We sell and service spraying equipment for farm contractors, who treat small and steep fields that a tractor can't enter. We need a battery-powered six-rotor drone that sprays crops from its own tank.

1. Volume: 300 a year.
2. It carries 16 litres (16 kg) of liquid, filled without removing anything but a cap. The tank outlet is G1/4.
3. It flies on two of the packs that our customers already own: 22.2 V, 22 Ah, 61 x 91 x 214 mm, 2.58 kg each. They are changed without tools.
4. One charge gives ten minutes of flight when spraying from a full tank, with a fifth of the charge left.
5. A full tank is sprayed out in 8 minutes or less.
6. If one motor stops with the tank full, the drone must still come down under control.
7. Two people lift it: at most 25 kg with packs and an empty tank.
8. In flight it spans at most 2.7 m, and it stands at most 600 mm high. For the pickup it folds by hand, without tools, into a 1.4 m circle.
9. A 3 g landing with a full tank leaves nothing bent.
10. It works in spray mist, dust and sun, and is hosed down daily. Motor electronics and wiring must stay dry.
11. A damaged motor unit can be changed at the field's edge with hand keys.
12. The maker is a small metalworking and assembly shop. It can't supply or work carbon-fibre stock, and it can pay for large tools only where a piece repeats many times.
13. Works cost: at most 3,800 euros without packs.

The designer's answer:

**What a full tank asks of the rotors**

1. **Mass.** The budget is 19.6 kg with packs and an empty tank. Without carbon fibre, the sum of the pieces is estimated at 22.1 kg. I therefore size the rotors for 38.1 kg with liquid: 38.1 x 9.81 / 6 = 62 N each in hover.

2. **30 inch propellers on an 815 mm radius.** Neighbouring rotors are also 815 apart, so the 762 mm discs clear each other by 53 mm. The span is 2 x (815 + 381) = 2,392 mm. Propellers of 34 inches with the same gap would span about 2.70 m and use up the limit. Propellers of 26 inches need about 15 % more hover power (30 / 26).

3. **Direct drive.** I estimate 2 N m at 3,000 rpm for 58 N of thrust. If one motor stops, its opposite is throttled back. Neighbours turn against each other, so the remaining four still balance in yaw. Each then lifts 374 / 4 = 93 N, which takes about 3.2 N m at 3,800 rpm. The 100 rpm/V motor gives 2.5 N m continuously and 5 N m at peak, with 4,440 rpm unloaded at 44.4 V. A gearbox would add wear and gain nothing here.

4. **Load cases.** The structure takes 147 N at each rotor, 2.4 times its hover share. A 3 g landing puts 690 N on the tank and packs.

**Arms that fold without play**

5. **Arm tube: 6061-T6, 40 mm across, 1.2 mm wall.** At the edge of the hub clamp the moment is 147 N x 679 mm = 100 N m. With a section modulus of 1,378 mm³ that is 72 MPa.

6. **Folding sideways, 445 mm from the centre.** Folding down loses: beyond the fold lie 370 mm of arm and 46 mm of pod, but the arms are only 398 mm above the ground. Sideways, the arm swings 118 degrees and the pod stops about 4.5 mm from the next arm's fork.

7. **A union nut locks the fold.** At full thrust the joint carries 147 x 370 = 54 N m. On a hinge pin alone, any clearance would become droop at the rotor. Here a fork and a tongue butt face to face, and an M46 x 1.5 collar draws them together. The 5 mm pin sits in a 5.16 mm hole in the tongue, so the faces carry the load. Eight turns free the collar, which then slides back on the tube. A greased O-ring resists its shaking loose, but is no lock.

8. **Hub: two 7075-T6 plates, 46 mm apart.** Between them, split clamps hold the tubes. About 104 N m at a clamp's middle becomes 2.1 kN in each plate, or 0.53 kN for each of four M4 screws. Each machine needs twelve clamp halves, so they are sawn from an extruded section.

**Sealed pods, open motors**

9. **Pod base and lid are die cast in A380.** At 1,800 of each a year, a die costs less than milling the rooms, bosses and ribs from solid. Only the motor seat is milled. The controller's power stages press on the base through thermal pads. A gasket, a rubber bung in the arm, a three-hole grommet round the phase leads and the bearings' seals are meant to keep water out. The motor bell stays vented.

10. **Folding blades between two yoke plates.** At 4,400 rpm a 75 g blade with its centre about 170 mm out pulls 0.075 x 461² x 0.17 = 2.7 kN. It turns on a 9.9 mm steel bush, which an M6 bolt clamps between the plates. The 7 mm root sees 2,700 / (9.9 x 7) = 39 MPa.

**Where 16 kg of liquid and 5 kg of packs go**

11. **The tank hangs between the legs on two rails.** Hung from the hub, its landing load would pass through the lower plate. On the rails it goes straight into the struts. Each rail carries two loads of 173 N, 101 mm from the strut axes. That is 17.5 N m, or 56 MPa at the screw holes.

12. **Legs: bent 19.05 x 1.5 mm tube, skids 560 mm apart.** If the skids slide freely, a strut sees about 30 N m at its socket, or 88 MPa.

13. **Packs on the tank, under the hub.** On top of the hub they would cover the flight electronics. Here they slide in from the rear, between guides with end stops, and are strapped down. The tank's nose brings the filler cap 4 mm clear of the cover.

14. **Tank and cover.** The tank is rotationally moulded HDPE, the cover vacuum-formed ASA. At 300 a year, the cost aim rules out injection or blow moulds of this size.

**Spray line and wiring**

15. **Four 110-015 tips in two pairs.** They hang on rods under the two side rotors, where the downwash carries the spray into the crop. A full-width boom would have to fold as well. At 3 bar each tip passes about 0.59 L/min, so 16 litres take 6.8 minutes. The bought diaphragm pump gives 5 L/min open and has a bypass set to 4.5 bar.

16. **Hoses.** An 8 mm hose runs from sump to pump and on to a Y fitting. From there 6 mm hoses climb the rear struts, run inside the side arms and enter the drop rods.

17. **Wiring.** The packs in series give 44.4 V; hover takes 4,500 / 44.4 = 101 A at the budget mass. Keyed two-pole plugs rated at 180 A can't short a pack. The distribution board has a 70 A fuse for each arm. Two 12 AWG leads and a signal lead run inside each arm, with a coil of slack for the fold.

**How each family is made**

- Hub plates, yokes, propeller caps: laser cut from 7075 sheet, anodised.
- Forks, tongues, collars, stator hubs, bells: turned and milled 6061.
- Motor shaft: stainless 420, turned, hardened, ground.
- Leg sockets, clamps between legs and rails: milled. Arm tubes, rails: sawn and drilled, with a lead-in turned on the inner tubes. Drop rods: sawn and slotted.
- Battery plate: routed phenolic laminate. Pack guides, lead clamps: laser-cut acetal.
- Lens: moulded polycarbonate. Seals: die-cut EPDM.
- Bought: stators with windings, magnet rings, controllers, blades, pump, nozzles, plugs, flight electronics.

**Order of assembly**

1. Fit the lower clamps, spacers, distribution board and lead clamp to the lower plate, then the legs with their rails.
2. Pin each fork to its tongue, screw on the collar, then bond and screw the tubes.
3. Plug in each arm and lay it in, then close the clamps and upper plate.
4. Build the motors, screw them to their bases, slide the pods on, plug in and close the lids.
5. Hang the tank with its pump and shim it to width; add hoses and drop rods.
6. Add electronics, cover and mast; propellers and packs come last.

To change a motor unit, open the lid, unplug, undo the keeper and four clamp screws, and pull the pod off. On a side arm, the spray hose is released first.

**Check against the brief**

- Volume, 300 a year: not shown; processes are chosen for it, but the shop's hours for 1,800 each of five turned and milled pieces must be worked out.
- 16 litres: not shown; the estimated brim volume of 17.1 litres is only 7 % over, so a moulded tank must be measured. Filler and G1/4 outlet: met.
- Packs: size met, with 123 mm between the guides for 2 x 61; straps and plugs need no tools. Which plugs the customers' packs carry is still to be asked.
- Ten minutes: to be tested. At a mean 30.1 kg, hover power scales to about 3.5 kW, and 80 % of 977 Wh lasts 13 minutes. Hovering with a tank that stays full gives only about 9.4.
- Spraying out in 8 minutes: to be tested; 6.8 worked out.
- One motor stopped: not met yet. The torque is there, but only above the continuous rating; how long the windings bear it must be worked out. The remaining four also can't steer yaw and tilt separately, so the rotors' turning order or the flight control must change, then be tested.
- 25 kg: to be tested; 22.1 kg estimated, over my own budget.
- Span 2,392 of 2,700 mm, height 512 of 600 mm: met. Folded circle about 1.2 of 1.4 m with the blades swung back: met.
- 3 g landing: to be tested. With both skids down the tubes see 88 MPa, against 276 at yield. A landing on one skid and the lower plate's bending at the leg sockets aren't worked out; the tank's welded inserts need proof.
- Mist, dust, sun and washing: to be tested. The hub drains but isn't sealed, and the pack plugs hang outside it; both need a seal or proof under the hose.
- Motor unit change: met with 2 and 2.5 mm hex keys.
- Maker's limits: met; there is no carbon-fibre stock, casting and extrusion dies serve only repeated pieces, and tank and cover need only simple low-pressure moulds.
- Cost: not costed; the pieces must be priced against 3,800 euros. Sheet, tube, extrusion, a formed cover and one casting set for six pods serve it.

Limits and open points:

- Nothing holds a folded arm; a transport strap isn't in the model yet.
- The hand-tight collar presses with an estimated 700 N. Even on a 22 mm lever that closes only 15 N m, so the collar must be changed to pull harder by hand: with one motor stopped the fold carries 93 x 0.37 = 34 N m.
- At 44.4 V the motors won't reach the full 147 N, which is a strength case.
- The sump elbow and the lowest hose are only about 25 mm above the ground, within reach of stubble and stones; they need a guard or more height.
- No switch cuts the common supply in flight; the pack plugs are the only isolation. Whether that is enough is a question for the buyer.

**Collars without a catch, packs without a fuse**

The model that follows has neither yet, and both hold up its release.

- Hovering with a full tank takes 62 x 0.37 = 23 N m at each fold, more than the 15 N m that its collar closes. So the faces part on every flight, and a collar that unscrews lets the arm fold in the air: each needs a catch, released by hand, that blocks it from turning back once tight.
- A chafed lead ahead of the arm fuses could start a fire. Each pack's lead needs a fuse close to its plug; its rating has to be worked out, to carry the motors' peak of 6 x 55 = 330 A and still clear a short.

design.py (build123d, millimetres) builds the pieces and their assembly, and ends with product, the parts list, where each made piece names the folder of its shop programs. Its other words: bodies: what moves as one, the first standing still; joins: how the copies of a body hold; joints: a tree, each at 0 in the pose drawn; stops: copies that meet at the end of a range; cables: drawn only; order: each copy with the way it comes from, and how far; show: about six seconds of the product at work; carries: the load of its use; yearly: how many are made in a year; spec: the ratings, loads, sizes and flows of such a product; drives: what moves each axis; tools: tool points with their payload; balances: it walks, flies, swims or balances; tolerances: datums, sizes and fits that matter, by piece. Part 1 of 4:

FILE: design.py
"""Six-rotor crop sprayer, 16 litres. The pump is at the rear (-y).

Pieces of the hub, the legs' fittings and the tank count z from the arm plane; pieces of a pod also stand on the
rotor's axis, with the hub toward -x; pieces of a fold count x from the butt faces, outward."""

import functools
import math
from collections import namedtuple

from build123d import *


# ---------------------------------------------------------------- main sizes
ARMS = 6
ROTOR_R = 815  # centre to rotor
FOLD_R = 445  # centre to fold
SKID_X, SKID_DROP = 280, 388  # the skids' axes, from the centre and below the arms
LEG_D, LEG_WALL = 19.05, 1.5  # 3/4 inch tube
ARM_Z = SKID_DROP + LEG_D / 2  # the arm plane above the floor
TUBE_D, TUBE_BORE = 40, 37.6

CLEAR = {3: 3.4, 4: 4.5, 5: 5.5, 6: 6.6}
PITCH = {3: 0.5, 4: 0.7, 5: 0.8, 6: 1}

# ---------------------------------------------------------------- hub
HUB_FACES = (143.5, 161, 168, 162, 168, 161) * 2  # the cover's twelve sides at its rim, 30 degrees apart
PLATE_T, DECK_T = 3.04, 1.9
PLATE_GAP = 46
PLATE_INSET, PLATE_CORNER = 7, 8
BELLY_INSET, BELLY_CORNER = 2.8, 13  # the cover's skirt laps the lower plate's edge, and leaves 0.6 to drain by
BELLY_CHAMFER = 0.3  # breaks the lower plate's cut rim on both faces, for hands and leads
FLOOR, CEILING = -PLATE_GAP / 2, PLATE_GAP / 2
BELLY, DECK = FLOOR - PLATE_T, CEILING + DECK_T
HATCH_R, HATCH_GAP = 78, 1  # the access plate
HATCH_SLOTS = [(0, 52, 32, 10), (-46, 38, 16, 10), (46, -38, 16, 10)]  # x, y, length, width
SPACER_D, SPACER_RINGS, SPACER_THREAD = 7, (71, 138), 10
CLAMP_R, CLAMP_L, CLAMP_W, CLAMP_GAP = 86, 50, 58, 1.2  # root clamps
PLATE_SCREWS, CLAMP_SCREWS = ([(x, y) for x in (end, CLAMP_L - end) for y in (-25, 25)] for end in (7, 16))
CLAMP_HEAD_Z, CLAMP_HEAD_D = 12, 6
CLAMP_VOID = [(11.5, 20), (21, 20), (21, 9.5)]  # lightens each corner
RETAIN_D = 3.2
HOSE_HOLES, HOSE_HOLE_D = [(-104, -42), (104, -42)], 9
LEAD_HOLES, LEAD_HOLE_D = [(127, -35.5), (76, -22)], 6  # satellite lead, radio aerial
MAIN_LEAD_D, LEAD_SQUEEZE = 8.5, 0.6  # 6 AWG in silicone
PAIR_X, PUMP_LEAD_X, PUMP_LEAD_D = 28, 4.5, 3  # where each pack's two leads and the pump's leave the hub
LEAD_CLAMP, LEAD_SCREW_XS = (94, 8, 7), (14, 42)  # each half; takes the plugs' pull off the board
LEAD_Z = FLOOR + LEAD_CLAMP[2] + LEAD_SQUEEZE / 2
LEAD_SEAL, LEAD_SEAL_Y = (88, 6, 21), -159.6  # shuts the cover's rear notches from inside
LEAD_CLAMP_Y = LEAD_SEAL_Y + LEAD_SEAL[1] + LEAD_CLAMP[1] / 2

COVER_WALL, COVER_ROOF, COVER_DRAFT = 2, 2, 3  # as 3 mm sheet thins over the tool
COVER_RIM, COVER_POST_H, COVER_TOP = -25.5, 7, 56
COVER_TERRACE = DECK + COVER_POST_H + COVER_ROOF
COVER_CORNER, COVER_EDGE = 16, 8
DOME_INSETS = (36, 90)  # foot and crown of the dome
NOTCH_R = 26
PAIR_NOTCH_R, PUMP_NOTCH_R, PUMP_NOTCH_Z = 10, 7.5, -18
GROMMET_R, GROMMET_BORE, GROMMET_T = NOTCH_R + 0.3, TUBE_D - 1, 6

BOARD_R, BOARD_T, BOARD_POST_H = 60, 1.6, 5  # distribution board
BOARD_Z = FLOOR + BOARD_POST_H
BOARD_SCREWS = [(48 * math.cos(math.radians(a)), 48 * math.sin(math.radians(a))) for a in (30, 150, 210, 330)]
XT60_R, XT60_PITCH, XT60_PIN_HOLE, XT60_W, XT60_H = 52.3, 7.2, 2.7, 15.5, 8.4  # XT60 sockets
FUSE_R, THROTTLE_HEADER = 41.5, (49, 14)  # each arm's fuse, and its header beside the socket
BATTERY_PADS = {"A+": (-12, -20), "B-": (12, -20)}
BATTERY_HOLE = 5.6  # takes 6 AWG
CONTROL_HEADER, PUMP_OUTLET, MODULE_OUTLET = (0, 16), (0, -50), (-3, 50)

MAST_AT, MAST_D, MAST_TOP, MAST_SEAT = (150, -50), 5, 102, 15
MAST_FOOT_D, MAST_FOOT_H = 10, 48
BRACKET_W, BRACKET_T, BRACKET_XS = 16, 3.04, (117, 131)  # under the lower plate
ANTENNA_D = 48

# ---------------------------------------------------------------- fold
# The collar is a union nut: its lip bears behind the fork and its thread draws the tongue on, so the butt faces are pressed together
KNUCKLE_D, KNUCKLE_BORE, KNUCKLE_WEB = 44.2, 20, 12
PLUG_D, PLUG_BORE, PLUG_END = TUBE_BORE - 0.3, 34, 74  # the end that is bonded into the tube
LAND_D, LAND_FROM = 30, 64  # a thicker wall for the tube's screws
FORK_SHOULDER, TONGUE_SHOULDER = -20, 24
THREAD_D, THREAD_PITCH, THREAD_START = 46, 1.5, 12  # on the tongue, up to its shoulder
PIN_Y, PIN_D, PIN_L = 15, 5, 22
LUG_R, LUG_FILLET, LUG_ROOM = 5, 4.2, 8.5
TONGUE_W, FORK_GAP = 12, 12.2
FOLD_ANGLE = 118  # the pod stops 4 short of the next arm
ORING, ORING_GROOVE_D, ORING_GROOVE = (40, 1.5), 42.6, (-24, -22)  # greased, in the lip; squeezed 13% on the tube, it keeps the collar from shaking round
LEAD_IN_L, LEAD_IN_ANGLE, LEAD_IN_ROUNDS = 1.5, 15, (0.2, 2)  # the inner tube's end enters the O-ring (ISO 3601-2); radii at its nose and its crest
PLUG_SCREW_X = 69
COLLAR_D, COLLAR_L, COLLAR_BORE, COLLAR_LIP_D = 50, 50, KNUCKLE_D + 0.2, TUBE_D + 0.4
COLLAR_BACK, COLLAR_THREAD, COLLAR_RELIEF = TONGUE_SHOULDER - COLLAR_L, (11, TONGUE_SHOULDER), (46.4, 3)
COLLAR_TRAVEL = 40.4  # up to the heads of the fork's screws
FLUTES, FLUTE_D, FLUTE_DEPTH, FLUTE_L = 12, 12.7, 0.8, 38
HOSE_EXIT_R, HOSE_EXIT_D = 703, 12  # in the two arms that spray

# ---------------------------------------------------------------- pod
POD_R = 45.5
BASE_RIM, BASE_CEILING, BASE_TOP, BASE_WALL = -8, 16, 19.2, 2.7
BASE_DECK, DECK_D, DECK_STOCK, RECESS_Z = 19.5, 50.6, 0.5, 17.6  # the motor's milled seat; its pilot stays 0.4 off the recess's floor
DRAFT_OUT, DRAFT_IN = 1.2, 2.2
SADDLE_R, SADDLE_FROM, SADDLE_TO, TUBE_STOP, STOP_FILLET = 22.5, -99, -46.5, -49, 0.6
NECK_W, NECK_TOP, NECK_CORNER, NECK_WALL, NECK_BORE = 44, 17.5, 13, 3.5, 33
KEEP_X, KEEP_Z, KEEP_PAD_D, KEEP_HOLE = -78, 23.5, 8.4, 4.1  # an M4 screw through the tube's wall sets the rotor upright and keeps the pod on
BUNG_D, BUNG_T, BUNG_FACE = TUBE_BORE + 0.6, 6, -48.2  # shuts the tube, and presses on base and lid
BUNG_HOLES = {"plus": (5, 4, 4), "minus": (-5, 4, 4), "signal": (10, 10, 3)}  # y, z and the lead's diameter
BUNG_BREATHER = (-10, 10, 3)  # the sealed pod breathes into its arm, above any water that can stand there
EAR_XS, EAR_Y, EAR_D, EAR_TOP = (-83, -73), 25.5, 8.6, 6
CAP_GAP, CAP_FLANGE_T, CAP_W, CAP_WALL = 1, 6, 59, 4  # a stiff strap keeps the cap's lips out of the thin tube; its screws take 0.6 N m
LID_T, LID_CHAMFER, LID_SCREW_R = 2.2, 1.3, 41.2
GASKET_T, GASKET_GAP = 1, 0.8
LID_BOSS_D, LID_BOSS_H = 7, 3.5
LID_RIBS = (-24, -12, 0, 12, 24)  # degrees
ESC_R, ESC_SCREW_R, ESC_Z, ESC_T = 36, 30, 12.5, 1.6
PHASE_HOLE, PHASE_HOLE_D, PHASE_LEAD_D = (0, 32), 12, 4  # three leads of 12 AWG
PHASE_BORE, PHASE_PCD, PHASE_ANGLES = 3.7, 5.6, (210, 90, 330)  # the grommet grips each lead in a hole of its own, against water from the bell's vents
PHASE_XS, PHASE_Y, PHASE_Z, BULLET = (-7, 0, 7), 6, -1, (4, 7, 5.5, 12)  # their plugs: pin and sleeve, across and long
ESC_INLET_X, SIGNAL_SOCKETS, SIGNAL_PLUG = -19, [(-22, 13.5), (-22, -13.5)], (8, 5, 3.4)  # all sockets lie under the board, open to a finger with the lid off
LAMP_X, LAMP_SCREW_Y, LAMP_T, LAMP_HOLE_D = -33, 17.5, 1, 6
LAMP_LEAD_X, LAMP_LEAD_PITCH = 8, 3.6
LENS_L, LENS_W, LENS_H, LENS_WALL, LENS_EAR_W = 30, 27, 12, 2, 8
LID_TOP = BASE_RIM - GASKET_GAP
LID_Z = LID_TOP - LID_T

# Outrunner, 81 x 18 stator, 36 slots, 42 magnets
STATOR_D, STATOR_BORE, STATOR_Z, STATOR_H, SLOTS, MAGNETS = 81, 44, 22.5, 18, 36, 42
RING_D, RING_BORE, RING_Z = 90, 87, 20.5
BEARING_BORE, BEARING_D, BEARING_W = 12, 24, 6  # 6901
BEARING_ZS = (18, 35)
BEARING_SEAT_D = BEARING_D - 0.01  # the middle of M7; the outer rings go in with retaining compound, as the warm hub outgrows them
HUB_PILOT_D, HUB_FLANGE_D, HUB_LIP_D, HUB_TOP = 27, 50, 21, 42.3
MOTOR_PCD = 35
HUB_HOLE_D = 7  # lightening holes between the screws
BELL_UNDER, BELL_RIM, BELL_TOP, BELL_SEAT, BELL_SEAT_D, BELL_BOSS_D = 43.2, 45.6, 47, 54.8, 30, 15.8  # it clears hub and winding even with the bearings down on the recess's floor
VENTS, VENT_D, VENT_R = 10, 11, 33
SHAFT_END, SHAFT_HEAD_D, SHAFT_HEAD_H, PILOT_D, PILOT_TOP, PILOT_ROOT = 14.5, 14.5, 1.8, 8, BELL_SEAT + 8, 0.7
SHAFT_SEAT_D = 12.5  # in the bell; the journal passes through it freely
CLIP_D, CLIP_T = 9, 1.1  # DIN 6799
SHIM_D, SHIM_T = 18, 0.3  # DIN 988, chosen from 0.1 to 0.5 to take up the shaft's end play
PROP_PCD, PIVOT_R, YOKE_T, YOKE_END_R, POST_D = 20, 30, 3.04, 11, 26
PROP_R = 381  # 30 inch
BLADE_ROOT_T, BLADE_SWING, BLADE_EYE = 7, 90, 10
WASHER_D, WASHER_T, WAVE_T = 20, 0.5, 0.5  # a PTFE washer on each side of the root; a wave washer sets their friction
WAVE_GAP = 0.7  # the wave washer's fitted height; it is drawn flat
POST_H = BLADE_ROOT_T + 2 * WASHER_T + WAVE_GAP
BLADE_BOLT = 6  # class 10.9, from above; it clamps a steel bush, on which the blade turns and pulls 2.7 kN at 4400 rpm
BLADE_ROWS = [(7, 17, 6, 0, 0), (22, 21, 6, 2, 0), (45, 38, 6.4, 15, -2), (80, 60, 6.4, 19, -4), (120, 67, 6, 14, -4), (180, 60, 4.8, 10, -2),
              (250, 47, 3.6, 7.5, 0), (305, 35, 2.8, 6, -1), (335, 24, 2, 5.5, -4), (PROP_R - PIVOT_R, 10, 1.2, 5, -9)]  # span, chord, thickness, pitch, sweep
PROP_ANGLES = (15, 100, 50, 15, 130, 50)  # each yoke against its arm
YOKE_ZS = (BELL_SEAT, BELL_SEAT + YOKE_T + POST_H)

# ---------------------------------------------------------------- drop rods
SPRAY_ARMS = (0, 3)
PLAIN_ARMS = [k for k in range(ARMS) if k not in SPRAY_ARMS]  # two screws blank the holes for a drop rod in each of their lids
ROD_D, ROD_WALL, ROD_END = 13, 2, -190  # the hose runs down inside it, so the rod stays dry
ROD_SOCKET_D, ROD_SOCKET_L, ROD_FLANGE_D, ROD_FLANGE_T, ROD_SCREW_Y, ROD_SEAT = 16, 59, 30, 3, 11.5, 40
ROD_TOP = LID_Z - ROD_SOCKET_L + ROD_SEAT
UNION_AT, UNION_TILT, UNION_L = (-53, 0, -54), 115, 44
ROD_SLOT, ROD_SLOT_Z, LINE_BEND_R, COLLET_L = (15, 7), -78.5, 16, 12
VALVE_Z, JET_Z, JET_DIP = -208, -257, 45  # a twin body with 90 degrees between its jets

# ---------------------------------------------------------------- legs
LEG_LEAN, LEG_SPLAY, LEG_BEND_R, LEG_TOP_Y = 26, 23, 40, 78
LEG_H = (SKID_DROP + BELLY) / math.cos(math.radians(LEG_LEAN))  # in the leg's plane, skid to hub
LEG_CORNER_Y = LEG_TOP_Y + LEG_H * math.tan(math.radians(LEG_SPLAY))
LEG_TOP_X = SKID_X - LEG_H * math.sin(math.radians(LEG_LEAN))
STRUT = Vector(math.sin(math.radians(LEG_LEAN)), math.tan(math.radians(LEG_SPLAY)), -math.cos(math.radians(LEG_LEAN))).normalized()
STRUT_TILT = math.degrees(math.acos(-STRUT.Z))
STRUT_HEADING = math.degrees(math.atan2(STRUT.Y, STRUT.X))
SOCKET_W, SOCKET_BORE, SOCKET_PAD, SOCKET_PAD_T = 26, 19.2, 31, 12
SOCKET_FLOOR, SOCKET_BOLT, SOCKET_NECK, SOCKET_MOUTH = 12, 23, 31, 50  # along the strut
SOCKET_SCREWS, SOCKET_NECK_D = [(x, y) for x in (-25, -11) for y in (-8, 8)], 25
RAIL_Z = -234
RAIL_H = (SKID_DROP + RAIL_Z) / math.cos(math.radians(LEG_LEAN))
RAIL_X = SKID_X - RAIL_H * math.sin(math.radians(LEG_LEAN))
TEE_Y = LEG_CORNER_Y - RAIL_H * math.tan(math.radians(LEG_SPLAY))
RAIL_L = 322
TEE_T, TEE_GAP, TEE_HEAD_SEAT = 12, 0.6, 9
TEE_OUTLINE = [(-40, -18), (20, -18), (23, -4), (14, 18), (-40, 18)]
TEE_SCREWS = [(-27, -13.5), (-27, 13.5), (14.5, 0)]
TEE_PINS, TEE_PIN_D, TEE_PIN_HOLE = [(0, 0), (-27, 0)], 3, 3.1  # through strut and rail: they set the rail's height, place and roll
SADDLE_Y, TANK_SADDLE_D, TANK_SADDLE_LIP = 75, 18, 5.5
TANK_SHIM_T = 2  # chosen from 0 to 4 on each side, to suit the tank's width as moulded
SLEEVE_D, SLEEVE_HOLE, SLEEVE_FLANGE = 9.4, 9.6, (13, 1.5)  # keeps a tank screw from crushing the rail

# ---------------------------------------------------------------- tank
TANK_WALL, TANK_EDGE = 3, 11
TANK_TOP, TANK_REAR, TANK_FRONT = -141, -170, 278  # the nose brings the filler out from under the hub
TANK_SIDE = [(146, TANK_TOP), (179, -218), (179, -259), (88, -309)]  # half section: top edge, shoulder, knee, bilge
TANK_KEEL = [(TANK_REAR, -306), (60, -312), (TANK_FRONT, -172)]
TANK_CHAMFER, NOSE_X, KNEE_Y = 22, 48, 80
CHANNEL_W, CHANNEL_DEPTH, CHANNEL_END = 56, 9, 102
RECESS_W, RECESS_TOP, RECESS_DEPTH, RECESS_EDGE = 116, -174, 5, 6
GROOVE_W, GROOVE_TOP, GROOVE_DEPTH = 54, -264, 4
FILLER_Y, FILLER_D, FILLER_H, FILLER_PITCH = 218, 90, 24, 4
SPIGOT_D, SPIGOT_H = 82, 9  # the threaded neck is spin-welded on it
FILLER_MOUTH = SPIGOT_D - 2 * TANK_WALL
SUMP_Y, SUMP_D, SUMP_Z, SUMP_HOLE, SUMP_FLANGE_D = TANK_KEEL[1][0], 43, -332, 17, 38
INSERT_FLANGE = 2
INSERTS = {4: (8, 11, 10), 6: (14, 26, 14)}  # thread: hole, flange, length in the tank
TRAY_Y, TRAY_T = -12, 3
TRAY_W, TRAY_L, TRAY_SCREWS = 152, 216, [(x, y) for x in (-68, 68) for y in (-85, 85)]
PACK = (61, 214, 91)  # 206 of cells and 8 for the management board
GUIDE_T, GUIDE_PLAY, GUIDE_HOOK, GUIDE_FLARE = 8, 0.5, (30, 8), (20, 2)  # side rails with an end stop for the packs
STRAP_T, STRAP_WIDTHS = 1.5, (25, 50)
TRAY_Z = TANK_TOP + INSERT_FLANGE
PUMP_WALL_Y = TANK_REAR + RECESS_DEPTH
PUMP_Z, PUMP_PLATE = -226, (90, 66, 3.04)
PUMP_PLATE_SCREWS = [(x, z) for x in (-38, 38) for z in (-26, 26)]
PUMP_FEET = [(x, z) for x in (-31, 31) for z in (-16, -4)]
SPARE_INSERTS = [(-41, -294), (41, -294)]
PUMP_FACE_Y = PUMP_WALL_Y - INSERT_FLANGE - PUMP_PLATE[2]
PUMP_AXIS, PUMP_PORT, PUMP_BARB = 24, (34, 6), (25, 41)  # shaft and ports from the plate; the barbs' root and tip
PUMP_HEAD_SCREWS = [(-18, 11), (0, 9), (18, 11), (-17, -9), (17, -9), (-19, -29), (19, -29)]
HOSE_D, HOSE_BORE, LINE_D, LINE_BORE = 8, 6, 6, 4
BARB_GRIP, HOSE_GRIP = 0.6, 0.3  # a barb is this much over the hose's bore, a collet or clip under its outside
HOSE_CLIP_X, HOSE_CLIP_W = 31, 5
ELBOW_Z = -361
TIE_AT, HOSE_SIDE = 168, 45  # down the strut; degrees from the inner side toward the rear
SPLITTER_AT, SPLITTER_WAY, SPLITTER_ROLL = (-94, 25, -362), (0.85, 0.1, 0.5), 45


# ================================================================ helpers
def cos(a):
    return math.cos(math.radians(a))


def sin(a):
    return math.sin(math.radians(a))


def tan(a):
    return math.tan(math.radians(a))


def polar(r, a):
    return r * cos(a), r * sin(a)


def circle_of(r, count, start=0):
    return [polar(r, start + 360 / count * k) for k in range(count)]


def turned_by(point, a):
    return point[0] * cos(a) - point[1] * sin(a), point[0] * sin(a) + point[1] * cos(a)


UP, DOWN = (0, 0, 1), (0, 0, -1)
ON_BASE = (Align.CENTER, Align.CENTER, Align.MIN)
Bore = namedtuple("Bore", "at along d depth tap thread", defaults=(0, 0))


def tapped(at, along, size, thread, depth=None):
    return Bore(at, along, size - PITCH[size], depth or thread + 3 * PITCH[size], size, thread)


def rod(at, along, d, length, mode=Mode.ADD):
    with Locations(Plane(origin=at, z_dir=along)):
        Cylinder(d / 2, length, align=ON_BASE, mode=mode)


def taper(at, along, d, length, draft, mode=Mode.ADD):
    with Locations(Plane(origin=at, z_dir=along)):
        Cone(d / 2, d / 2 - length * tan(draft), length, align=ON_BASE, mode=mode)


def block(x, y, z, mode=Mode.ADD):
    with Locations((x[0], y[0], z[0])):
        Box(x[1] - x[0], y[1] - y[0], z[1] - z[0], align=Align.MIN, mode=mode)


def drill(bores):
    for b in bores:
        rod(b.at, b.along, b.d, b.depth, Mode.SUBTRACT)
        if b.tap:
            rod(b.at, b.along, b.tap, b.thread, Mode.SUBTRACT)


def outline(points, plane=Plane.XY, corner=0):
    with BuildSketch(plane) as sketch:
        area = sum(a[0] * b[1] - a[1] * b[0] for a, b in zip(points, [*points[1:], points[0]]))
        Polygon(*(points if area > 0 else points[::-1]), align=None)
        if corner:
            fillet(sketch.vertices(), corner)
    return sketch.sketch


def spin(profile, axis=Axis.Z, mode=Mode.ADD):
    """Revolves (radius, place along the axis) points."""
    if axis == Axis.X:
        revolve(outline([(x, r) for r, x in profile]), axis, mode=mode)
    else:
        revolve(outline(profile, Plane.XZ), axis, mode=mode)


def ring(d, bore, z0, z1):
    spin([(bore / 2, z0), (d / 2, z0), (d / 2, z1), (bore / 2, z1)])


def bush(d, bore, length):
    with BuildPart() as part:
        ring(d, bore, 0, length)
    return part.part


# ================================================================ hub
def hub_corners(inset):
    faces = [f - inset for f in HUB_FACES]
    return [turned_by((a, (b - a * cos(30)) / sin(30)), 30 * k) for k, (a, b) in enumerate(zip(faces, faces[1:] + faces[:1]))]


ARM_ANGLES = [360 / ARMS * k for k in range(ARMS)]
INNER_SPACERS, OUTER_SPACERS = (circle_of(r, ARMS, 30) for r in SPACER_RINGS)
ROOT_SCREWS, KEY_HOLES = ([turned_by((CLAMP_R + x, y), a) for a in ARM_ANGLES for x, y in screws] for screws in (PLATE_SCREWS, CLAMP_SCREWS))
RETAINERS = circle_of(CLAMP_R + CLAMP_L / 2, ARMS)
STRUTS = [(sx * LEG_TOP_X, sy * LEG_TOP_Y, math.degrees(math.atan2(sy * STRUT.Y, sx * STRUT.X))) for sx, sy in ((1, 1), (1, -1), (-1, -1), (-1, 1))]
LEG_SCREWS = [(x + u, y + v) for x, y, a in STRUTS for u, v in (turned_by(s, a) for s in SOCKET_SCREWS)]


def plate(face, thickness, holes):
    with BuildPart() as part:
        extrude(face, thickness)
        for d, places in holes.items():
            with Locations(*places):
                Hole(d / 2)
    return part.part


BRACKET_SCREWS = [(x, MAST_AT[1]) for x in BRACKET_XS]
LEAD_SCREWS = [(s * x, LEAD_CLAMP_Y) for x in LEAD_SCREW_XS for s in (1, -1)]


def lower_plate_blank():
    holes = {CLEAR[3]: INNER_SPACERS + OUTER_SPACERS + BOARD_SCREWS + BRACKET_SCREWS + LEAD_SCREWS, CLEAR[4]: ROOT_SCREWS + LEG_SCREWS,
             HOSE_HOLE_D: HOSE_HOLES, LEAD_HOLE_D: LEAD_HOLES}
    return plate(outline(hub_corners(BELLY_INSET), corner=BELLY_CORNER), PLATE_T, holes)


def make_lower_plate():
    with BuildPart() as part:
        add(lower_plate_blank())
        chamfer([edge for face in part.faces().filter_by(Plane.XY) for edge in face.outer_wire().edges()], BELLY_CHAMFER)
    return part.part


def plate_grommet(hole, bore):
    r, lip = hole / 2, 1.5
    with BuildPart() as part:
        spin([(bore / 2, -lip), (r + lip, -lip), (r + lip, 0), (r, 0), (r, PLATE_T), (r + lip, PLATE_T), (r + lip, PLATE_T + lip), (bore / 2, PLATE_T + lip)])
    return part.part


def lead_ways(y, squeeze):
    """For each pack's pair of leads, and the pump's lead."""
    with BuildSketch() as shape:
        with Locations((PAIR_X, y), (-PAIR_X, y)):
            SlotOverall(2 * MAIN_LEAD_D, MAIN_LEAD_D - squeeze)
        with Locations((PUMP_LEAD_X, y)):
            Circle(PUMP_LEAD_D / 2)
    return shape.sketch


def lead_clamp_outline():
    length, _, high = LEAD_CLAMP
    with BuildSketch() as shape:
        with Locations((0, LEAD_SQUEEZE / 2)):
            Rectangle(length, high, align=(Align.CENTER, Align.MIN))
        fillet(shape.vertices().group_by(Axis.Y)[-1], 1)
        add(lead_ways(0, LEAD_SQUEEZE), mode=Mode.SUBTRACT)
    return shape.sketch


def make_lead_seal():
    length, thick, high = LEAD_SEAL
    with BuildSketch() as shape:
        Rectangle(length, high, align=(Align.CENTER, Align.MIN))
        fillet(shape.vertices().group_by(Axis.Y)[-1], 4)
        add(lead_ways(LEAD_Z - FLOOR, LEAD_SQUEEZE / 2), mode=Mode.SUBTRACT)
    return plate(shape.sketch, thick, {})


LEAD_CLAMP_BORES = [Bore((x, LEAD_SQUEEZE / 2, LEAD_CLAMP[1] / 2), (0, 1, 0), CLEAR[3], LEAD_CLAMP[2] + 2) for x, _ in LEAD_SCREWS]


def make_lead_clamp():
    with BuildPart() as part:
        extrude(lead_clamp_outline(), LEAD_CLAMP[1])
        drill(LEAD_CLAMP_BORES)
    return part.part


def hatch(r):
    with BuildSketch() as shape:
        RegularPolygon(r, 12, major_radius=False, rotation=15)
        fillet(shape.vertices(), PLATE_CORNER + r - HATCH_R)
    return shape.sketch


def make_upper_plate():
    with BuildSketch() as shape:
        add(outline(hub_corners(PLATE_INSET), corner=PLATE_CORNER))
        add(hatch(HATCH_R + HATCH_GAP), mode=Mode.SUBTRACT)
    return plate(shape.sketch, DECK_T, {CLEAR[3]: OUTER_SPACERS + RETAINERS, CLEAR[4]: ROOT_SCREWS + KEY_HOLES})


def make_access_plate():
    with BuildSketch() as shape:
        add(hatch(HATCH_R))
        for x, y, length, width in HATCH_SLOTS:
            with Locations((x, y)):
                SlotOverall(length, width, mode=Mode.SUBTRACT)
    return plate(shape.sketch, DECK_T, {CLEAR[3]: INNER_SPACERS})


def slot_grommet(length, width):
    wall = 1.5
    with BuildPart() as part:
        for grow, z, high in ((wall, -wall, wall), (0, 0, DECK_T), (wall, DECK_T, wall)):
            with BuildSketch(Plane.XY.offset(z)):
                SlotOverall(length + 2 * grow, width + 2 * grow)
                SlotOverall(length - 2 * wall, width - 2 * wall, mode=Mode.SUBTRACT)
            extrude(amount=high)
    return part.part


def make_spacer():
    r = SPACER_D / 2
    with BuildPart() as part:
        spin([(0, 0), (r - 0.3, 0), (r, 0.3), (r, PLATE_GAP - 0.3), (r - 0.3, PLATE_GAP), (0, PLATE_GAP)])
        drill([tapped((0, 0, 0), UP, 3, SPACER_THREAD), tapped((0, 0, PLATE_GAP), DOWN, 3, SPACER_THREAD)])
    return part.part


@functools.cache
def clamp_section():
    """Half a root clamp, across the arm."""
    with BuildSketch() as shape:
        with Locations((0, CLAMP_GAP / 2)):
            Rectangle(CLAMP_W, CEILING - CLAMP_GAP / 2, align=(Align.CENTER, Align.MIN))
        Circle(TUBE_D / 2, mode=Mode.SUBTRACT)
        for side in (1, -1):
            add(outline([(side * y, z) for y, z in CLAMP_VOID], corner=1.5), mode=Mode.SUBTRACT)
    return shape.sketch


PLATE_BORES = [tapped((x, y, CEILING), DOWN, 4, 9.5) for x, y in PLATE_SCREWS]
LOWER_CLAMP_BORES = PLATE_BORES + [tapped((x, y, CLAMP_GAP / 2), UP, 3, 9.5) for x, y in CLAMP_SCREWS]
UPPER_CLAMP_BORES = (PLATE_BORES + [Bore((x, y, CEILING), DOWN, CLEAR[3], CEILING + 1) for x, y in CLAMP_SCREWS]
                     + [Bore((x, y, CEILING), DOWN, CLAMP_HEAD_D, CEILING - CLAMP_HEAD_Z) for x, y in CLAMP_SCREWS] + [tapped((CLAMP_L / 2, 0, CEILING), DOWN, 3, 5, 6)])


def root_clamp(bores):
    with BuildPart() as part:
        extrude(Plane.YZ * clamp_section(), CLAMP_L)
        drill(bores)
    return part.part


def make_lower_clamp():
    return root_clamp(LOWER_CLAMP_BORES)


def make_upper_clamp():
    return root_clamp(UPPER_CLAMP_BORES)


def cover_body(wall, roof, bottom):
    """The cover's outside, or with a wall the room under it."""
    def level(z, inset, corner):
        return outline(hub_corners(inset), Plane.XY.offset(z), corner)

    terrace, top = COVER_TERRACE - roof, COVER_TOP - roof
    lean = [wall + (z - COVER_RIM) * tan(COVER_DRAFT) for z in (bottom, terrace)]
    with BuildPart() as part:
        extrude(level(bottom, lean[0], COVER_CORNER - lean[0]), terrace - bottom, taper=COVER_DRAFT)
        fillet(part.edges().group_by(Axis.Z)[-1], COVER_EDGE - wall)
        loft([level(z, inset + wall / 5, 0) for z, inset in zip((terrace, top), DOME_INSETS)], ruled=True)
    return part.part


COVER_BORES = [Bore((x, y, COVER_TERRACE), DOWN, CLEAR[3], 2 * COVER_WALL) for x, y in OUTER_SPACERS]
COVER_NOTCHES = [(a, HUB_FACES[2 * k], 0, 0, NOTCH_R) for k, a in enumerate(ARM_ANGLES)]  # heading, face, sideways, height, radius
COVER_NOTCHES += [(270, HUB_FACES[9], *notch) for notch in ((PAIR_X, LEAD_Z, PAIR_NOTCH_R), (-PAIR_X, LEAD_Z, PAIR_NOTCH_R), (0, PUMP_NOTCH_Z, PUMP_NOTCH_R))]


def make_cover():
    with BuildPart() as part:
        add(cover_body(0, 0, COVER_RIM))
        add(cover_body(COVER_WALL, COVER_ROOF, COVER_RIM - 1), mode=Mode.SUBTRACT)
        for heading, face, sideways, z, r in COVER_NOTCHES:
            with BuildSketch(Plane(origin=(*polar(face - 10, heading), 0), x_dir=(*polar(1, heading + 90), 0), z_dir=(*polar(1, heading), 0))):
                with Locations((sideways, z - 20)):
                    SlotCenterToCenter(40, 2 * r, rotation=90)
            extrude(amount=12, mode=Mode.SUBTRACT)
        drill(COVER_BORES)
    return part.part


def make_grommet():
    """Fills an arm's notch in the cover, down to the lower plate."""
    with BuildSketch() as shape:
        with BuildLine():
            Polyline((-GROMMET_R, 0), (-GROMMET_R, FLOOR), (GROMMET_R, FLOOR), (GROMMET_R, 0))
            ThreePointArc((GROMMET_R, 0), (0, GROMMET_R), (-GROMMET_R, 0))
        make_face()
    return plate(shape.sketch, GROMMET_T, {GROMMET_BORE: [(0, 0)]})


def board_corners(inset=0):
    return circle_of((BOARD_R - inset) / cos(15), 12, 15)


def make_distribution_board():
    pins = [turned_by((XT60_R, s * XT60_PITCH / 2), a) for a in ARM_ANGLES for s in (1, -1)]
    return plate(outline(board_corners()), BOARD_T, {3.2: BOARD_SCREWS, XT60_PIN_HOLE: pins, BATTERY_HOLE: list(BATTERY_PADS.values())})


BRACKET_BORES = [tapped((x - MAST_AT[0], 0, BRACKET_T), DOWN, 3, 4.5, 5) for x in BRACKET_XS]


def bracket_outline():
    reach = MAST_AT[0] - BRACKET_XS[0]
    with BuildSketch() as shape:
        with Locations((-reach / 2, 0)):
            SlotCenterToCenter(reach, BRACKET_W)
        Circle(CLEAR[3] / 2, mode=Mode.SUBTRACT)
    return shape.sketch


def make_mast_bracket():
    with BuildPart() as part:
        extrude(bracket_outline(), BRACKET_T)
        drill(BRACKET_BORES)
    return part.part


def make_mast_foot():
    r = MAST_FOOT_D / 2
    with BuildPart() as part:
        spin([(0, 0), (r - 0.3, 0), (r, 0.3), (r, MAST_FOOT_H - 8), (r - 1.5, MAST_FOOT_H), (0, MAST_FOOT_H)])
        drill([tapped((0, 0, 0), UP, 3, 10), Bore((0, 0, MAST_FOOT_H), DOWN, MAST_D + 0.1, MAST_SEAT)])
    return part.part


MAST_Z = BELLY + MAST_FOOT_H - MAST_SEAT


def make_mast():
    with BuildPart() as part:
        rod((0, 0, 0), UP, MAST_D, MAST_TOP - MAST_Z)
    return part.part


# ================================================================ arm and fold
INNER_TUBE = (CLAMP_R - FOLD_R, FORK_SHOULDER)
OUTER_TUBE = (TONGUE_SHOULDER, ROTOR_R + TUBE_STOP - STOP_FILLET - FOLD_R)


def plug_bores(x, d=None):
    """A hole from above and one from below; tapped in a knuckle."""
    return [Bore((x, 0, s * TUBE_D / 2), (0, 0, -s), d, 4) if d else tapped((x, 0, s * PLUG_D / 2), (0, 0, -s), 3, 5, 6) for s in (1, -1)]


INNER_TUBE_BORES = plug_bores(-PLUG_SCREW_X, CLEAR[3]) + [Bore((INNER_TUBE[0] + CLAMP_L / 2, 0, TUBE_D / 2), DOWN, RETAIN_D, 4)]
OUTER_TUBE_BORES = plug_bores(PLUG_SCREW_X, CLEAR[3]) + [Bore((ROTOR_R + KEEP_X - FOLD_R, 0, TUBE_D / 2), DOWN, KEEP_HOLE, 4)]
SPRAY_TUBE_BORES = OUTER_TUBE_BORES + [Bore((HOSE_EXIT_R - FOLD_R, 0, -TUBE_D / 2), UP, HOSE_EXIT_D, 7)]


def arm_tube(ends, bores):
    with BuildPart() as part:
        with BuildSketch(Plane.YZ.offset(ends[0])):
            Circle(TUBE_D / 2)
            Circle(TUBE_BORE / 2, mode=Mode.SUBTRACT)
        extrude(amount=ends[1] - ends[0])
        drill(bores)
    return part.part


LEAD_IN_DROP = LEAD_IN_L * tan(LEAD_IN_ANGLE)


def make_inner_tube():
    (root, end), r, bore = INNER_TUBE, TUBE_D / 2, TUBE_BORE / 2
    nose, crest = (end, r - LEAD_IN_DROP), (end - LEAD_IN_L, r)
    with BuildPart() as part:
        with BuildSketch() as wall:
            Polygon((root, bore), (end, bore), nose, crest, (root, r), align=None)
            for corner, radius in zip((nose, crest), LEAD_IN_ROUNDS):
                fillet(wall.vertices().sort_by_distance((*corner, 0))[0], radius)
        revolve(axis=Axis.X)
        drill(INNER_TUBE_BORES)
    return part.part


def make_outer_tube():
    return arm_tube(OUTER_TUBE, OUTER_TUBE_BORES)


def make_spray_tube():
    return arm_tube(OUTER_TUBE, SPRAY_TUBE_BORES)


def make_exit_grommet():
    """As it lies in the tube's curved wall, about the arm's axis."""
    def patch(d, lip):
        inside, outside = TUBE_BORE / 2 - lip, TUBE_D / 2 + lip
        with BuildPart() as piece:
            spin([(inside, -d), (outside, -d), (outside, d), (inside, d)], Axis.X)
            rod((0, 0, 0), DOWN, d, TUBE_D, Mode.INTERSECT)
        return piece.part

    with BuildPart() as part:
        add(patch(HOSE_EXIT_D + 4, 1.2))
        add(patch(HOSE_EXIT_D + 6, 0), mode=Mode.SUBTRACT)
        add(patch(HOSE_EXIT_D + 0.2, 0.5))
        rod((0, 0, 0), DOWN, LINE_D + 1.5, TUBE_D, Mode.SUBTRACT)
    return part.part


def make_bung():  # a knife slit from each hole to the rim lets the plugged leads in
    with BuildSketch() as shape:
        Circle(BUNG_D / 2)
        for y, z, d in (*BUNG_HOLES.values(), BUNG_BREATHER):
            with Locations((y, z)):
                Circle(d / 2, mode=Mode.SUBTRACT)
    return plate(shape.sketch, BUNG_T, {})


def knuckle_profiles(side):
    """Outside and bore of the fork (-1) or the tongue (1), from the hinge's end."""
    k, p = KNUCKLE_D / 2, PLUG_D / 2
    if side < 0:
        head = [(k, -FORK_SHOULDER - 0.3), (k - 0.3, -FORK_SHOULDER), (p, -FORK_SHOULDER)]
    else:
        t = THREAD_D / 2
        head = [(k, THREAD_START), (t, THREAD_START + t - k), (t, TONGUE_SHOULDER), (p, TONGUE_SHOULDER)]
    outside = [(k, -LUG_R - 0.5), *head, (p, PLUG_END - 1), (p - 0.6, PLUG_END)]
    bore = [(KNUCKLE_BORE / 2, -LUG_R - 0.5), (KNUCKLE_BORE / 2, KNUCKLE_WEB - 1), (KNUCKLE_BORE / 2 + 1, KNUCKLE_WEB), (PLUG_BORE / 2, KNUCKLE_WEB),
            (PLUG_BORE / 2, LAND_FROM), (LAND_D / 2, LAND_FROM), (LAND_D / 2, PLUG_END)]
    return [[(r, side * x) for r, x in line] for line in (outside, bore)]


def knuckle_plan(side, lug):
    """A knuckle from above: butt face, slanted stop face, and the lug or the room for the other's lug."""
    far, stop = PLUG_END + 5, 30
    with BuildSketch() as shape:
        add(outline([(0, -stop), (0, PIN_Y), (side * (stop - PIN_Y) * tan(FOLD_ANGLE / 2), stop), (side * far, stop), (side * far, -stop)]))
        with Locations((0, PIN_Y)):
            Circle(LUG_R if lug else LUG_ROOM, mode=Mode.ADD if lug else Mode.SUBTRACT)
        if lug:
            fillet([v for v in shape.vertices() if abs(math.hypot(v.X, v.Y - PIN_Y) - LUG_R) < 0.01 and abs(v.Y - PIN_Y) > 0.01], LUG_FILLET)
    return shape.sketch


def knuckle(side, lug_w, pin_hole):
    outside, bore = knuckle_profiles(side)
    with BuildPart() as kept:
        extrude(knuckle_plan(side, False), THREAD_D, both=True)
        extrude(knuckle_plan(side, True), lug_w / 2, both=True)
    with BuildPart() as part:
        spin(outside + bore[::-1], Axis.X)
        add(kept.part, mode=Mode.INTERSECT)
        if side < 0:
            block((-LUG_ROOM, LUG_ROOM), (0, THREAD_D), (-FORK_GAP / 2, FORK_GAP / 2), Mode.SUBTRACT)
        drill([Bore((0, PIN_Y, lug_w / 2), DOWN, pin_hole, lug_w), *plug_bores(side * PLUG_SCREW_X)])
    return part.part


FORK_PIN_HOLE, TONGUE_PIN_HOLE = PIN_D - 0.02, 5.16  # the pin is pressed into the fork; the tongue's 13/64 inch hole leaves it unloaded once the faces butt


def make_fork():
    return knuckle(-1, PIN_L, FORK_PIN_HOLE)


def make_tongue():
    return knuckle(1, TONGUE_W, TONGUE_PIN_HOLE)


COLLAR_OUTSIDE = [(COLLAR_D / 2 - 0.5, TONGUE_SHOULDER), (COLLAR_D / 2, TONGUE_SHOULDER - 0.5), (COLLAR_D / 2, COLLAR_BACK + 1.5), (COLLAR_D / 2 - 1.5, COLLAR_BACK)]
COLLAR_MOUTH = [(THREAD_D / 2 + 0.3, TONGUE_SHOULDER), (THREAD_D / 2, TONGUE_SHOULDER - 0.3)]
COLLAR_LIP = [(COLLAR_LIP_D / 2 + 0.4, COLLAR_BACK), (COLLAR_LIP_D / 2, COLLAR_BACK + 0.4), (COLLAR_LIP_D / 2, FORK_SHOULDER)]
RELIEF_ENDS = (COLLAR_THREAD[0], COLLAR_THREAD[0] - COLLAR_RELIEF[1])
FLUTE_PLACES = circle_of(COLLAR_D / 2 - FLUTE_DEPTH + FLUTE_D / 2, FLUTES, 15)


def make_collar_ring():
    with BuildPart() as part:
        Torus(sum(ORING) / 2, ORING[1] / 2)
    return part.part


def make_collar():
    with BuildPart() as part:
        spin([*COLLAR_OUTSIDE[::-1], *COLLAR_MOUTH, (THREAD_D / 2, RELIEF_ENDS[0]), *[(COLLAR_RELIEF[0] / 2, x) for x in RELIEF_ENDS],
              (COLLAR_BORE / 2, RELIEF_ENDS[1]), (COLLAR_BORE / 2, FORK_SHOULDER), *COLLAR_LIP[::-1]], Axis.X)
        rod((ORING_GROOVE[0], 0, 0), (1, 0, 0), ORING_GROOVE_D, ORING_GROOVE[1] - ORING_GROOVE[0], Mode.SUBTRACT)
        with BuildSketch(Plane.YZ.offset(COLLAR_BACK)):
            with Locations(*FLUTE_PLACES):
                Circle(FLUTE_D / 2)
        extrude(amount=FLUTE_L, mode=Mode.SUBTRACT)
    return part.part


# ================================================================ pod
LID_SCREWS = circle_of(LID_SCREW_R, 4, 45)
ESC_SCREWS = circle_of(ESC_SCREW_R, 3, 0)
MOTOR_SCREWS = circle_of(MOTOR_PCD / 2, 4, 45)
PROP_SCREWS = circle_of(PROP_PCD / 2, 4, 45)
EARS = [(x, s * EAR_Y) for x in EAR_XS for s in (1, -1)]
LAMP_SCREWS = [(LAMP_X, s * LAMP_SCREW_Y) for s in (1, -1)]
ROD_SCREWS = [(0, s * ROD_SCREW_Y) for s in (1, -1)]
PHASE_LEADS = [polar(PHASE_PCD / 2, a) for a in PHASE_ANGLES]


def vault(r, draft, x0, x1, lean):
    """A round-topped bar along x down to the base's rim; its ends lean in by the two angles."""
    y, z = polar(r, draft)
    foot = y + (z - BASE_RIM) * tan(draft)
    with BuildPart() as part:
        with BuildSketch(Plane.YZ.offset(x0 - 5)):
            with BuildLine():
                Polyline((-y, z), (-foot, BASE_RIM), (foot, BASE_RIM), (y, z))
                ThreePointArc((y, z), (0, r), (-y, z))
            make_face()
        extrude(amount=x1 - x0 + 10)
        split(bisect_by=Plane(origin=(x0, 0, 0), z_dir=(cos(lean[0]), 0, -sin(lean[0]))))
        split(bisect_by=Plane(origin=(x1, 0, TUBE_D / 2), z_dir=(-cos(lean[1]), 0, -sin(lean[1]))))
    return part.part


def neck(width, top, corner, draft, x0):
    lean = (top - BASE_RIM) * tan(draft)
    with BuildSketch(Plane.YZ.offset(x0)) as shape:
        Polygon((-width / 2, BASE_RIM), (width / 2, BASE_RIM), (width / 2 - lean, top), (lean - width / 2, top), align=None)
        fillet(shape.vertices().group_by(Axis.Y)[-1], corner)
    return extrude(shape.sketch, -30 - x0, mode=Mode.PRIVATE)


@functools.cache
def base_outside():
    with BuildPart() as part:
        taper((0, 0, BASE_RIM), UP, 2 * POD_R, BASE_TOP - BASE_RIM, DRAFT_OUT)
        fillet(part.edges().group_by(Axis.Z)[-1], 1)
        add(neck(NECK_W, NECK_TOP, NECK_CORNER, DRAFT_OUT, TUBE_STOP))
        fillet(part.edges(Select.NEW).filter_by_position(Axis.Z, BASE_RIM + 1, BASE_TOP), 0.6)
        add(vault(SADDLE_R, DRAFT_OUT, SADDLE_FROM, SADDLE_TO, (DRAFT_OUT, DRAFT_OUT)))
        fillet(part.edges(Select.NEW).filter_by_position(Axis.Z, NECK_TOP - 2, NECK_TOP + 1), 0.6)
        for x, y in EARS:
            taper((x, y, BASE_RIM), UP, EAR_D, EAR_TOP - BASE_RIM, DRAFT_OUT)
        taper((KEEP_X, 0, KEEP_Z), DOWN, KEEP_PAD_D, 2, -10)
    return part.part


@functools.cache
def base_room():
    """What the core forms: the controller's room, the neck, the tube's seat and the cored holes."""
    with BuildPart() as seat:
        add(vault(TUBE_D / 2, DRAFT_IN, SADDLE_FROM - 2, TUBE_STOP, (0, DRAFT_OUT)))
        fillet(seat.faces().sort_by(Axis.X)[-1].edges().sort_by(Axis.Z)[1:], STOP_FILLET)
    with BuildPart() as part:
        taper((0, 0, BASE_RIM), UP, 2 * (POD_R - BASE_WALL), BASE_CEILING - BASE_RIM, DRAFT_IN)
        fillet(part.edges().group_by(Axis.Z)[-1], 1.5)
        add(neck(NECK_BORE, NECK_TOP - NECK_WALL, NECK_CORNER - 2, DRAFT_IN, TUBE_STOP - 3))
        add(seat.part)
        for x, y in LID_SCREWS:
            taper((x, y, BASE_RIM), UP, 6.4, BASE_CEILING - BASE_RIM, -DRAFT_OUT, Mode.SUBTRACT)
        for x, y in ESC_SCREWS:
            taper((x, y, ESC_Z), UP, 7, BASE_CEILING - ESC_Z, -5, Mode.SUBTRACT)
        taper((0, 0, BASE_CEILING), UP, HUB_LIP_D + 0.3, RECESS_Z + DECK_STOCK - BASE_CEILING, 4)
        taper((*PHASE_HOLE, BASE_CEILING), UP, PHASE_HOLE_D + 0.5, BASE_TOP - BASE_CEILING, 4)
        for x, y in EARS:
            taper((x, y, BASE_RIM), UP, CLEAR[3] + 0.8, EAR_TOP - BASE_RIM, 1.6)
    return part.part


BASE_BORES = ([tapped((x, y, BASE_RIM), UP, 3, 8) for x, y in LID_SCREWS] + [tapped((x, y, BASE_TOP), DOWN, 3, 8, 9) for x, y in ESC_SCREWS]
              + [Bore((x, y, BASE_DECK), DOWN, CLEAR[4], 5) for x, y in MOTOR_SCREWS] + [tapped((KEEP_X, 0, KEEP_Z), DOWN, 4, 6, 7)])
RECESS_D = HUB_PILOT_D + 0.1


@functools.cache
def base_casting():
    with BuildPart() as part:
        add(base_outside())
        taper((0, 0, BASE_TOP), UP, DECK_D, BASE_DECK + DECK_STOCK - BASE_TOP, 10)
        add(base_room(), mode=Mode.SUBTRACT)
        taper((0, 0, RECESS_Z + DECK_STOCK), UP, RECESS_D - 2 * DECK_STOCK, BASE_DECK - RECESS_Z, -4, Mode.SUBTRACT)
    return part.part


def make_motor_base():
    with BuildPart() as part:
        add(base_casting())
        rod((0, 0, BASE_DECK), UP, DECK_D + 2, 2 * DECK_STOCK, Mode.SUBTRACT)
        rod((0, 0, RECESS_Z), UP, RECESS_D, BASE_DECK - RECESS_Z, Mode.SUBTRACT)
        drill(BASE_BORES)
    return part.part


CAP_TOP = BASE_RIM - CAP_GAP
CAP_ENDS = (SADDLE_FROM, TUBE_STOP - 1)
CAP_BORES = [tapped((x, y, CAP_TOP), DOWN, 3, CAP_FLANGE_T + 1, CAP_FLANGE_T + 2) for x, y in EARS]


@functools.cache
def cap_section():
    with BuildSketch() as shape:
        with Locations((0, CAP_TOP - CAP_FLANGE_T / 2)):
            RectangleRounded(CAP_W, CAP_FLANGE_T, 1)
        Circle(TUBE_D / 2 + CAP_WALL)
        Circle(TUBE_D / 2, mode=Mode.SUBTRACT)
        with Locations((0, CAP_TOP)):
            Rectangle(2 * CAP_W, CAP_W, align=(Align.CENTER, Align.MIN), mode=Mode.SUBTRACT)
    return shape.sketch


def make_pod_cap():
    with BuildPart() as part:
        extrude(Plane.YZ.offset(CAP_ENDS[0]) * cap_section(), CAP_ENDS[1] - CAP_ENDS[0])
        drill(CAP_BORES)
    return part.part


LAMP_HOLE = (LAMP_X + LAMP_LEAD_X, 0)
LID_END = TUBE_STOP + 0.5
LID_BORES = ([Bore((x, y, LID_TOP), DOWN, CLEAR[3], LID_T + 1) for x, y in LID_SCREWS] + [Bore((*LAMP_HOLE, LID_TOP), DOWN, LAMP_HOLE_D, LID_T + 2)]
             + [tapped((x, y, LID_Z), UP, 3, LID_T + LID_BOSS_H + 1, LID_T + LID_BOSS_H + 2) for x, y in LAMP_SCREWS + ROD_SCREWS])

def make_lid_gasket():
    """Follows the base's rim; its two ends meet the bung."""
    with BuildSketch() as shape:
        Circle(POD_R)
        with Locations((LID_END, 0)):
            Rectangle(20, NECK_W, align=(Align.MIN, Align.CENTER))
            Rectangle(20, NECK_BORE, align=(Align.MIN, Align.CENTER), mode=Mode.SUBTRACT)
        Circle(POD_R - BASE_WALL, mode=Mode.SUBTRACT)
        with Locations(*LID_SCREWS):
            Circle(CLEAR[3] / 2 + 2)
        fillet([v for v in shape.vertices() if min(math.dist((v.X, v.Y), p) for p in LID_SCREWS) < 4 and math.hypot(v.X, v.Y) > LID_SCREW_R
                and abs(math.hypot(v.X, v.Y) - POD_R + BASE_WALL) < 0.01], 1)
    return plate(shape.sketch, GASKET_T, {CLEAR[3]: LID_SCREWS})


@functools.cache
def lid_casting():
    with BuildPart() as part:
        spin([(0, LID_Z), (POD_R - LID_CHAMFER, LID_Z), (POD_R - 0.05, LID_Z + LID_CHAMFER), (POD_R, LID_TOP), (0, LID_TOP)])
        with BuildSketch(Plane.XY.offset(LID_TOP)):
            with Locations((LID_END, 0)):
                RectangleRounded(20, NECK_W, 2, align=(Align.MIN, Align.CENTER))
        extrude(amount=-LID_T, taper=4)
        for x, y in LAMP_SCREWS + ROD_SCREWS:
            taper((x, y, LID_TOP), UP, LID_BOSS_D, LID_BOSS_H, 5)
        with BuildSketch(Plane.XY.offset(LID_Z)):  # cooling ribs
            for a in LID_RIBS:
                with Locations(*[Rot(0, 0, a + turn) * Pos(30, 0) for turn in (0, 90, 270)]):
                    SlotOverall(18, 2.4)
        extrude(amount=-1.2, taper=10)
    return part.part


def make_base_lid():
    with BuildPart() as part:
        add(lid_casting())
        drill(LID_BORES)
    return part.part


def lamp_outline():
    with BuildSketch() as shape:
        RectangleRounded(LENS_L, LENS_W, 6)
        SlotCenterToCenter(2 * LAMP_SCREW_Y, LENS_EAR_W, rotation=90)
        fillet([v for v in shape.vertices() if abs(abs(v.X) - LENS_EAR_W / 2) < 0.01 and abs(abs(v.Y) - LENS_W / 2) < 0.01], 2)
    return shape.sketch


def make_lamp_board():
    return plate(lamp_outline(), LAMP_T, {3.2: [(0, s * LAMP_SCREW_Y) for s in (1, -1)]})


def lens_dome(wall):
    with BuildPart() as part:
        with BuildSketch():
            RectangleRounded(LENS_L - 1 - 2 * wall, LENS_W - 1 - 2 * wall, 7.5 - wall)
        extrude(amount=LENS_H - wall, taper=8)
        fillet(part.edges().group_by(Axis.Z)[-1], 5 - wall)
    return part.part


def make_lens():
    with BuildPart() as part:
        extrude(lamp_outline(), LENS_WALL)
        add(lens_dome(0))
        add(lens_dome(LENS_WALL), mode=Mode.SUBTRACT)
        for s in (1, -1):
            taper((0, s * LAMP_SCREW_Y, 0), UP, CLEAR[3] + 0.1, LENS_WALL, 1.5, Mode.SUBTRACT)
    return part.part


# ---------------------------------------------------------------- motor
HUB_LIP_Z = BEARING_ZS[1] + BEARING_W
SEAT_R = STATOR_BORE / 2 - 0.02  # bond line under the stator
HUB_OUTSIDE = [(HUB_PILOT_D / 2 - 0.3, BEARING_ZS[0]), (HUB_PILOT_D / 2, BEARING_ZS[0] + 0.3), (HUB_PILOT_D / 2, BASE_DECK), (HUB_FLANGE_D / 2, BASE_DECK),
               (HUB_FLANGE_D / 2, STATOR_Z), (SEAT_R, STATOR_Z), (SEAT_R, HUB_TOP - 0.8), (SEAT_R - 0.8, HUB_TOP)]
HUB_INSIDE = [(BEARING_SEAT_D / 2 + 0.3, BEARING_ZS[0]), (BEARING_SEAT_D / 2, BEARING_ZS[0] + 0.3), (BEARING_SEAT_D / 2, HUB_LIP_Z), (HUB_LIP_D / 2, HUB_LIP_Z),
              (HUB_LIP_D / 2, HUB_TOP)]
HUB_BORES = ([tapped((x, y, BASE_DECK), UP, 4, 10) for x, y in MOTOR_SCREWS]
             + [Bore((x, y, HUB_TOP), DOWN, HUB_HOLE_D, HUB_TOP - STATOR_Z - 2) for x, y in circle_of((SEAT_R + BEARING_D / 2) / 2, 4)])


def make_stator_hub():
    with BuildPart() as part:
        spin(HUB_OUTSIDE + HUB_INSIDE[::-1])
        drill(HUB_BORES)
    return part.part


INNER_RING_D = 15.8
BEARING_SPACER = (BEARING_D - 0.1, HUB_LIP_D, BEARING_ZS[1] - BEARING_ZS[0] - BEARING_W)
INNER_SPACER = (INNER_RING_D, BEARING_BORE + 0.1, BEARING_SPACER[2])  # an anvil under the lower inner ring backs both while the shaft goes in


def make_outer_ring():
    """With the seals, which lie 0.3 behind its faces."""
    with BuildPart() as part:
        spin([(8, 0.3), (10, 0.3), (10, 0), (BEARING_D / 2, 0), (BEARING_D / 2, BEARING_W), (10, BEARING_W), (10, BEARING_W - 0.3), (8, BEARING_W - 0.3)])
    return part.part


def make_phase_grommet():  # slit from each hole to the rim, so that it goes round the plugged leads; its seat squeezes the slits shut
    r, high = (PHASE_HOLE_D + 0.5) / 2, BASE_TOP - BASE_CEILING
    with BuildPart() as part:
        spin([(0, -1), (r + 1.25, -1), (r + 1.25, 0), (r, 0), (r, high), (0, high)])
        with Locations(*PHASE_LEADS):
            Hole(PHASE_BORE / 2)
    return part.part


def make_bearing_spacer():
    return bush(*BEARING_SPACER)


def make_inner_spacer():
    return bush(*INNER_SPACER)


BELL_SPIGOT_R = RING_BORE / 2 - 0.02  # bond line in the magnet ring
HEAD_TOP = BELL_SEAT - PILOT_ROOT
HEAD_Z = HEAD_TOP - SHAFT_HEAD_H
BELL_BORE = SHAFT_SEAT_D - 0.03  # the shaft is pressed in; its head carries the thrust
BELL_BELOW = [(BELL_BOSS_D / 2, HUB_LIP_Z), (BELL_BOSS_D / 2, BELL_UNDER), (BELL_SPIGOT_R - 0.4, BELL_UNDER), (BELL_SPIGOT_R, BELL_UNDER + 0.4),
              (BELL_SPIGOT_R, BELL_RIM), (POD_R, BELL_RIM), (POD_R, BELL_TOP - 0.5)]
BELL_ABOVE = [(BELL_SEAT_D / 2, BELL_SEAT), (BELL_SEAT_D / 2, BELL_TOP + 3), (BELL_SEAT_D / 2 + 5, BELL_TOP), (POD_R - 0.5, BELL_TOP), (POD_R, BELL_TOP - 0.5)]
BELL_SINK = [(SHAFT_HEAD_D / 2 + 0.1, BELL_SEAT), (SHAFT_HEAD_D / 2 + 0.1, HEAD_Z), (BELL_BORE / 2 + 0.4, HEAD_Z), (BELL_BORE / 2, HEAD_Z - 0.4)]
BELL_BORES = [tapped((x, y, BELL_SEAT), DOWN, 3, 8) for x, y in PROP_SCREWS] + [Bore((x, y, BELL_TOP), DOWN, VENT_D, 8) for x, y in circle_of(VENT_R, VENTS)]


def make_bell():
    with BuildPart() as part:
        spin(BELL_BELOW + BELL_ABOVE[-2::-1] + BELL_SINK + [(BELL_BORE / 2, HUB_LIP_Z)])
        drill(BELL_BORES)
    return part.part


CLIP_TOP = BEARING_ZS[0] - SHIM_T
CLIP_Z = CLIP_TOP - CLIP_T
SHAFT_OUTSIDE = [(BEARING_BORE / 2 - 0.4, SHAFT_END), (BEARING_BORE / 2, SHAFT_END + 0.4), (BEARING_BORE / 2, HUB_LIP_Z + 0.3),
                 (SHAFT_SEAT_D / 2, HUB_LIP_Z + 1), (SHAFT_SEAT_D / 2, HEAD_Z), (SHAFT_HEAD_D / 2, HEAD_Z),
                 (SHAFT_HEAD_D / 2, HEAD_TOP), (PILOT_D / 2 + PILOT_ROOT, HEAD_TOP), (PILOT_D / 2 - 0.05, BELL_SEAT), (PILOT_D / 2 - 0.05, PILOT_TOP - 0.8),
                 (PILOT_D / 2 - 0.85, PILOT_TOP)]


def make_motor_shaft():
    with BuildPart() as part:
        spin([(0, SHAFT_END), *SHAFT_OUTSIDE, (0, PILOT_TOP)])
        spin([(CLIP_D / 2, CLIP_Z - 0.05), (BEARING_BORE, CLIP_Z - 0.05), (BEARING_BORE, CLIP_TOP), (CLIP_D / 2, CLIP_TOP)], mode=Mode.SUBTRACT)
    return part.part
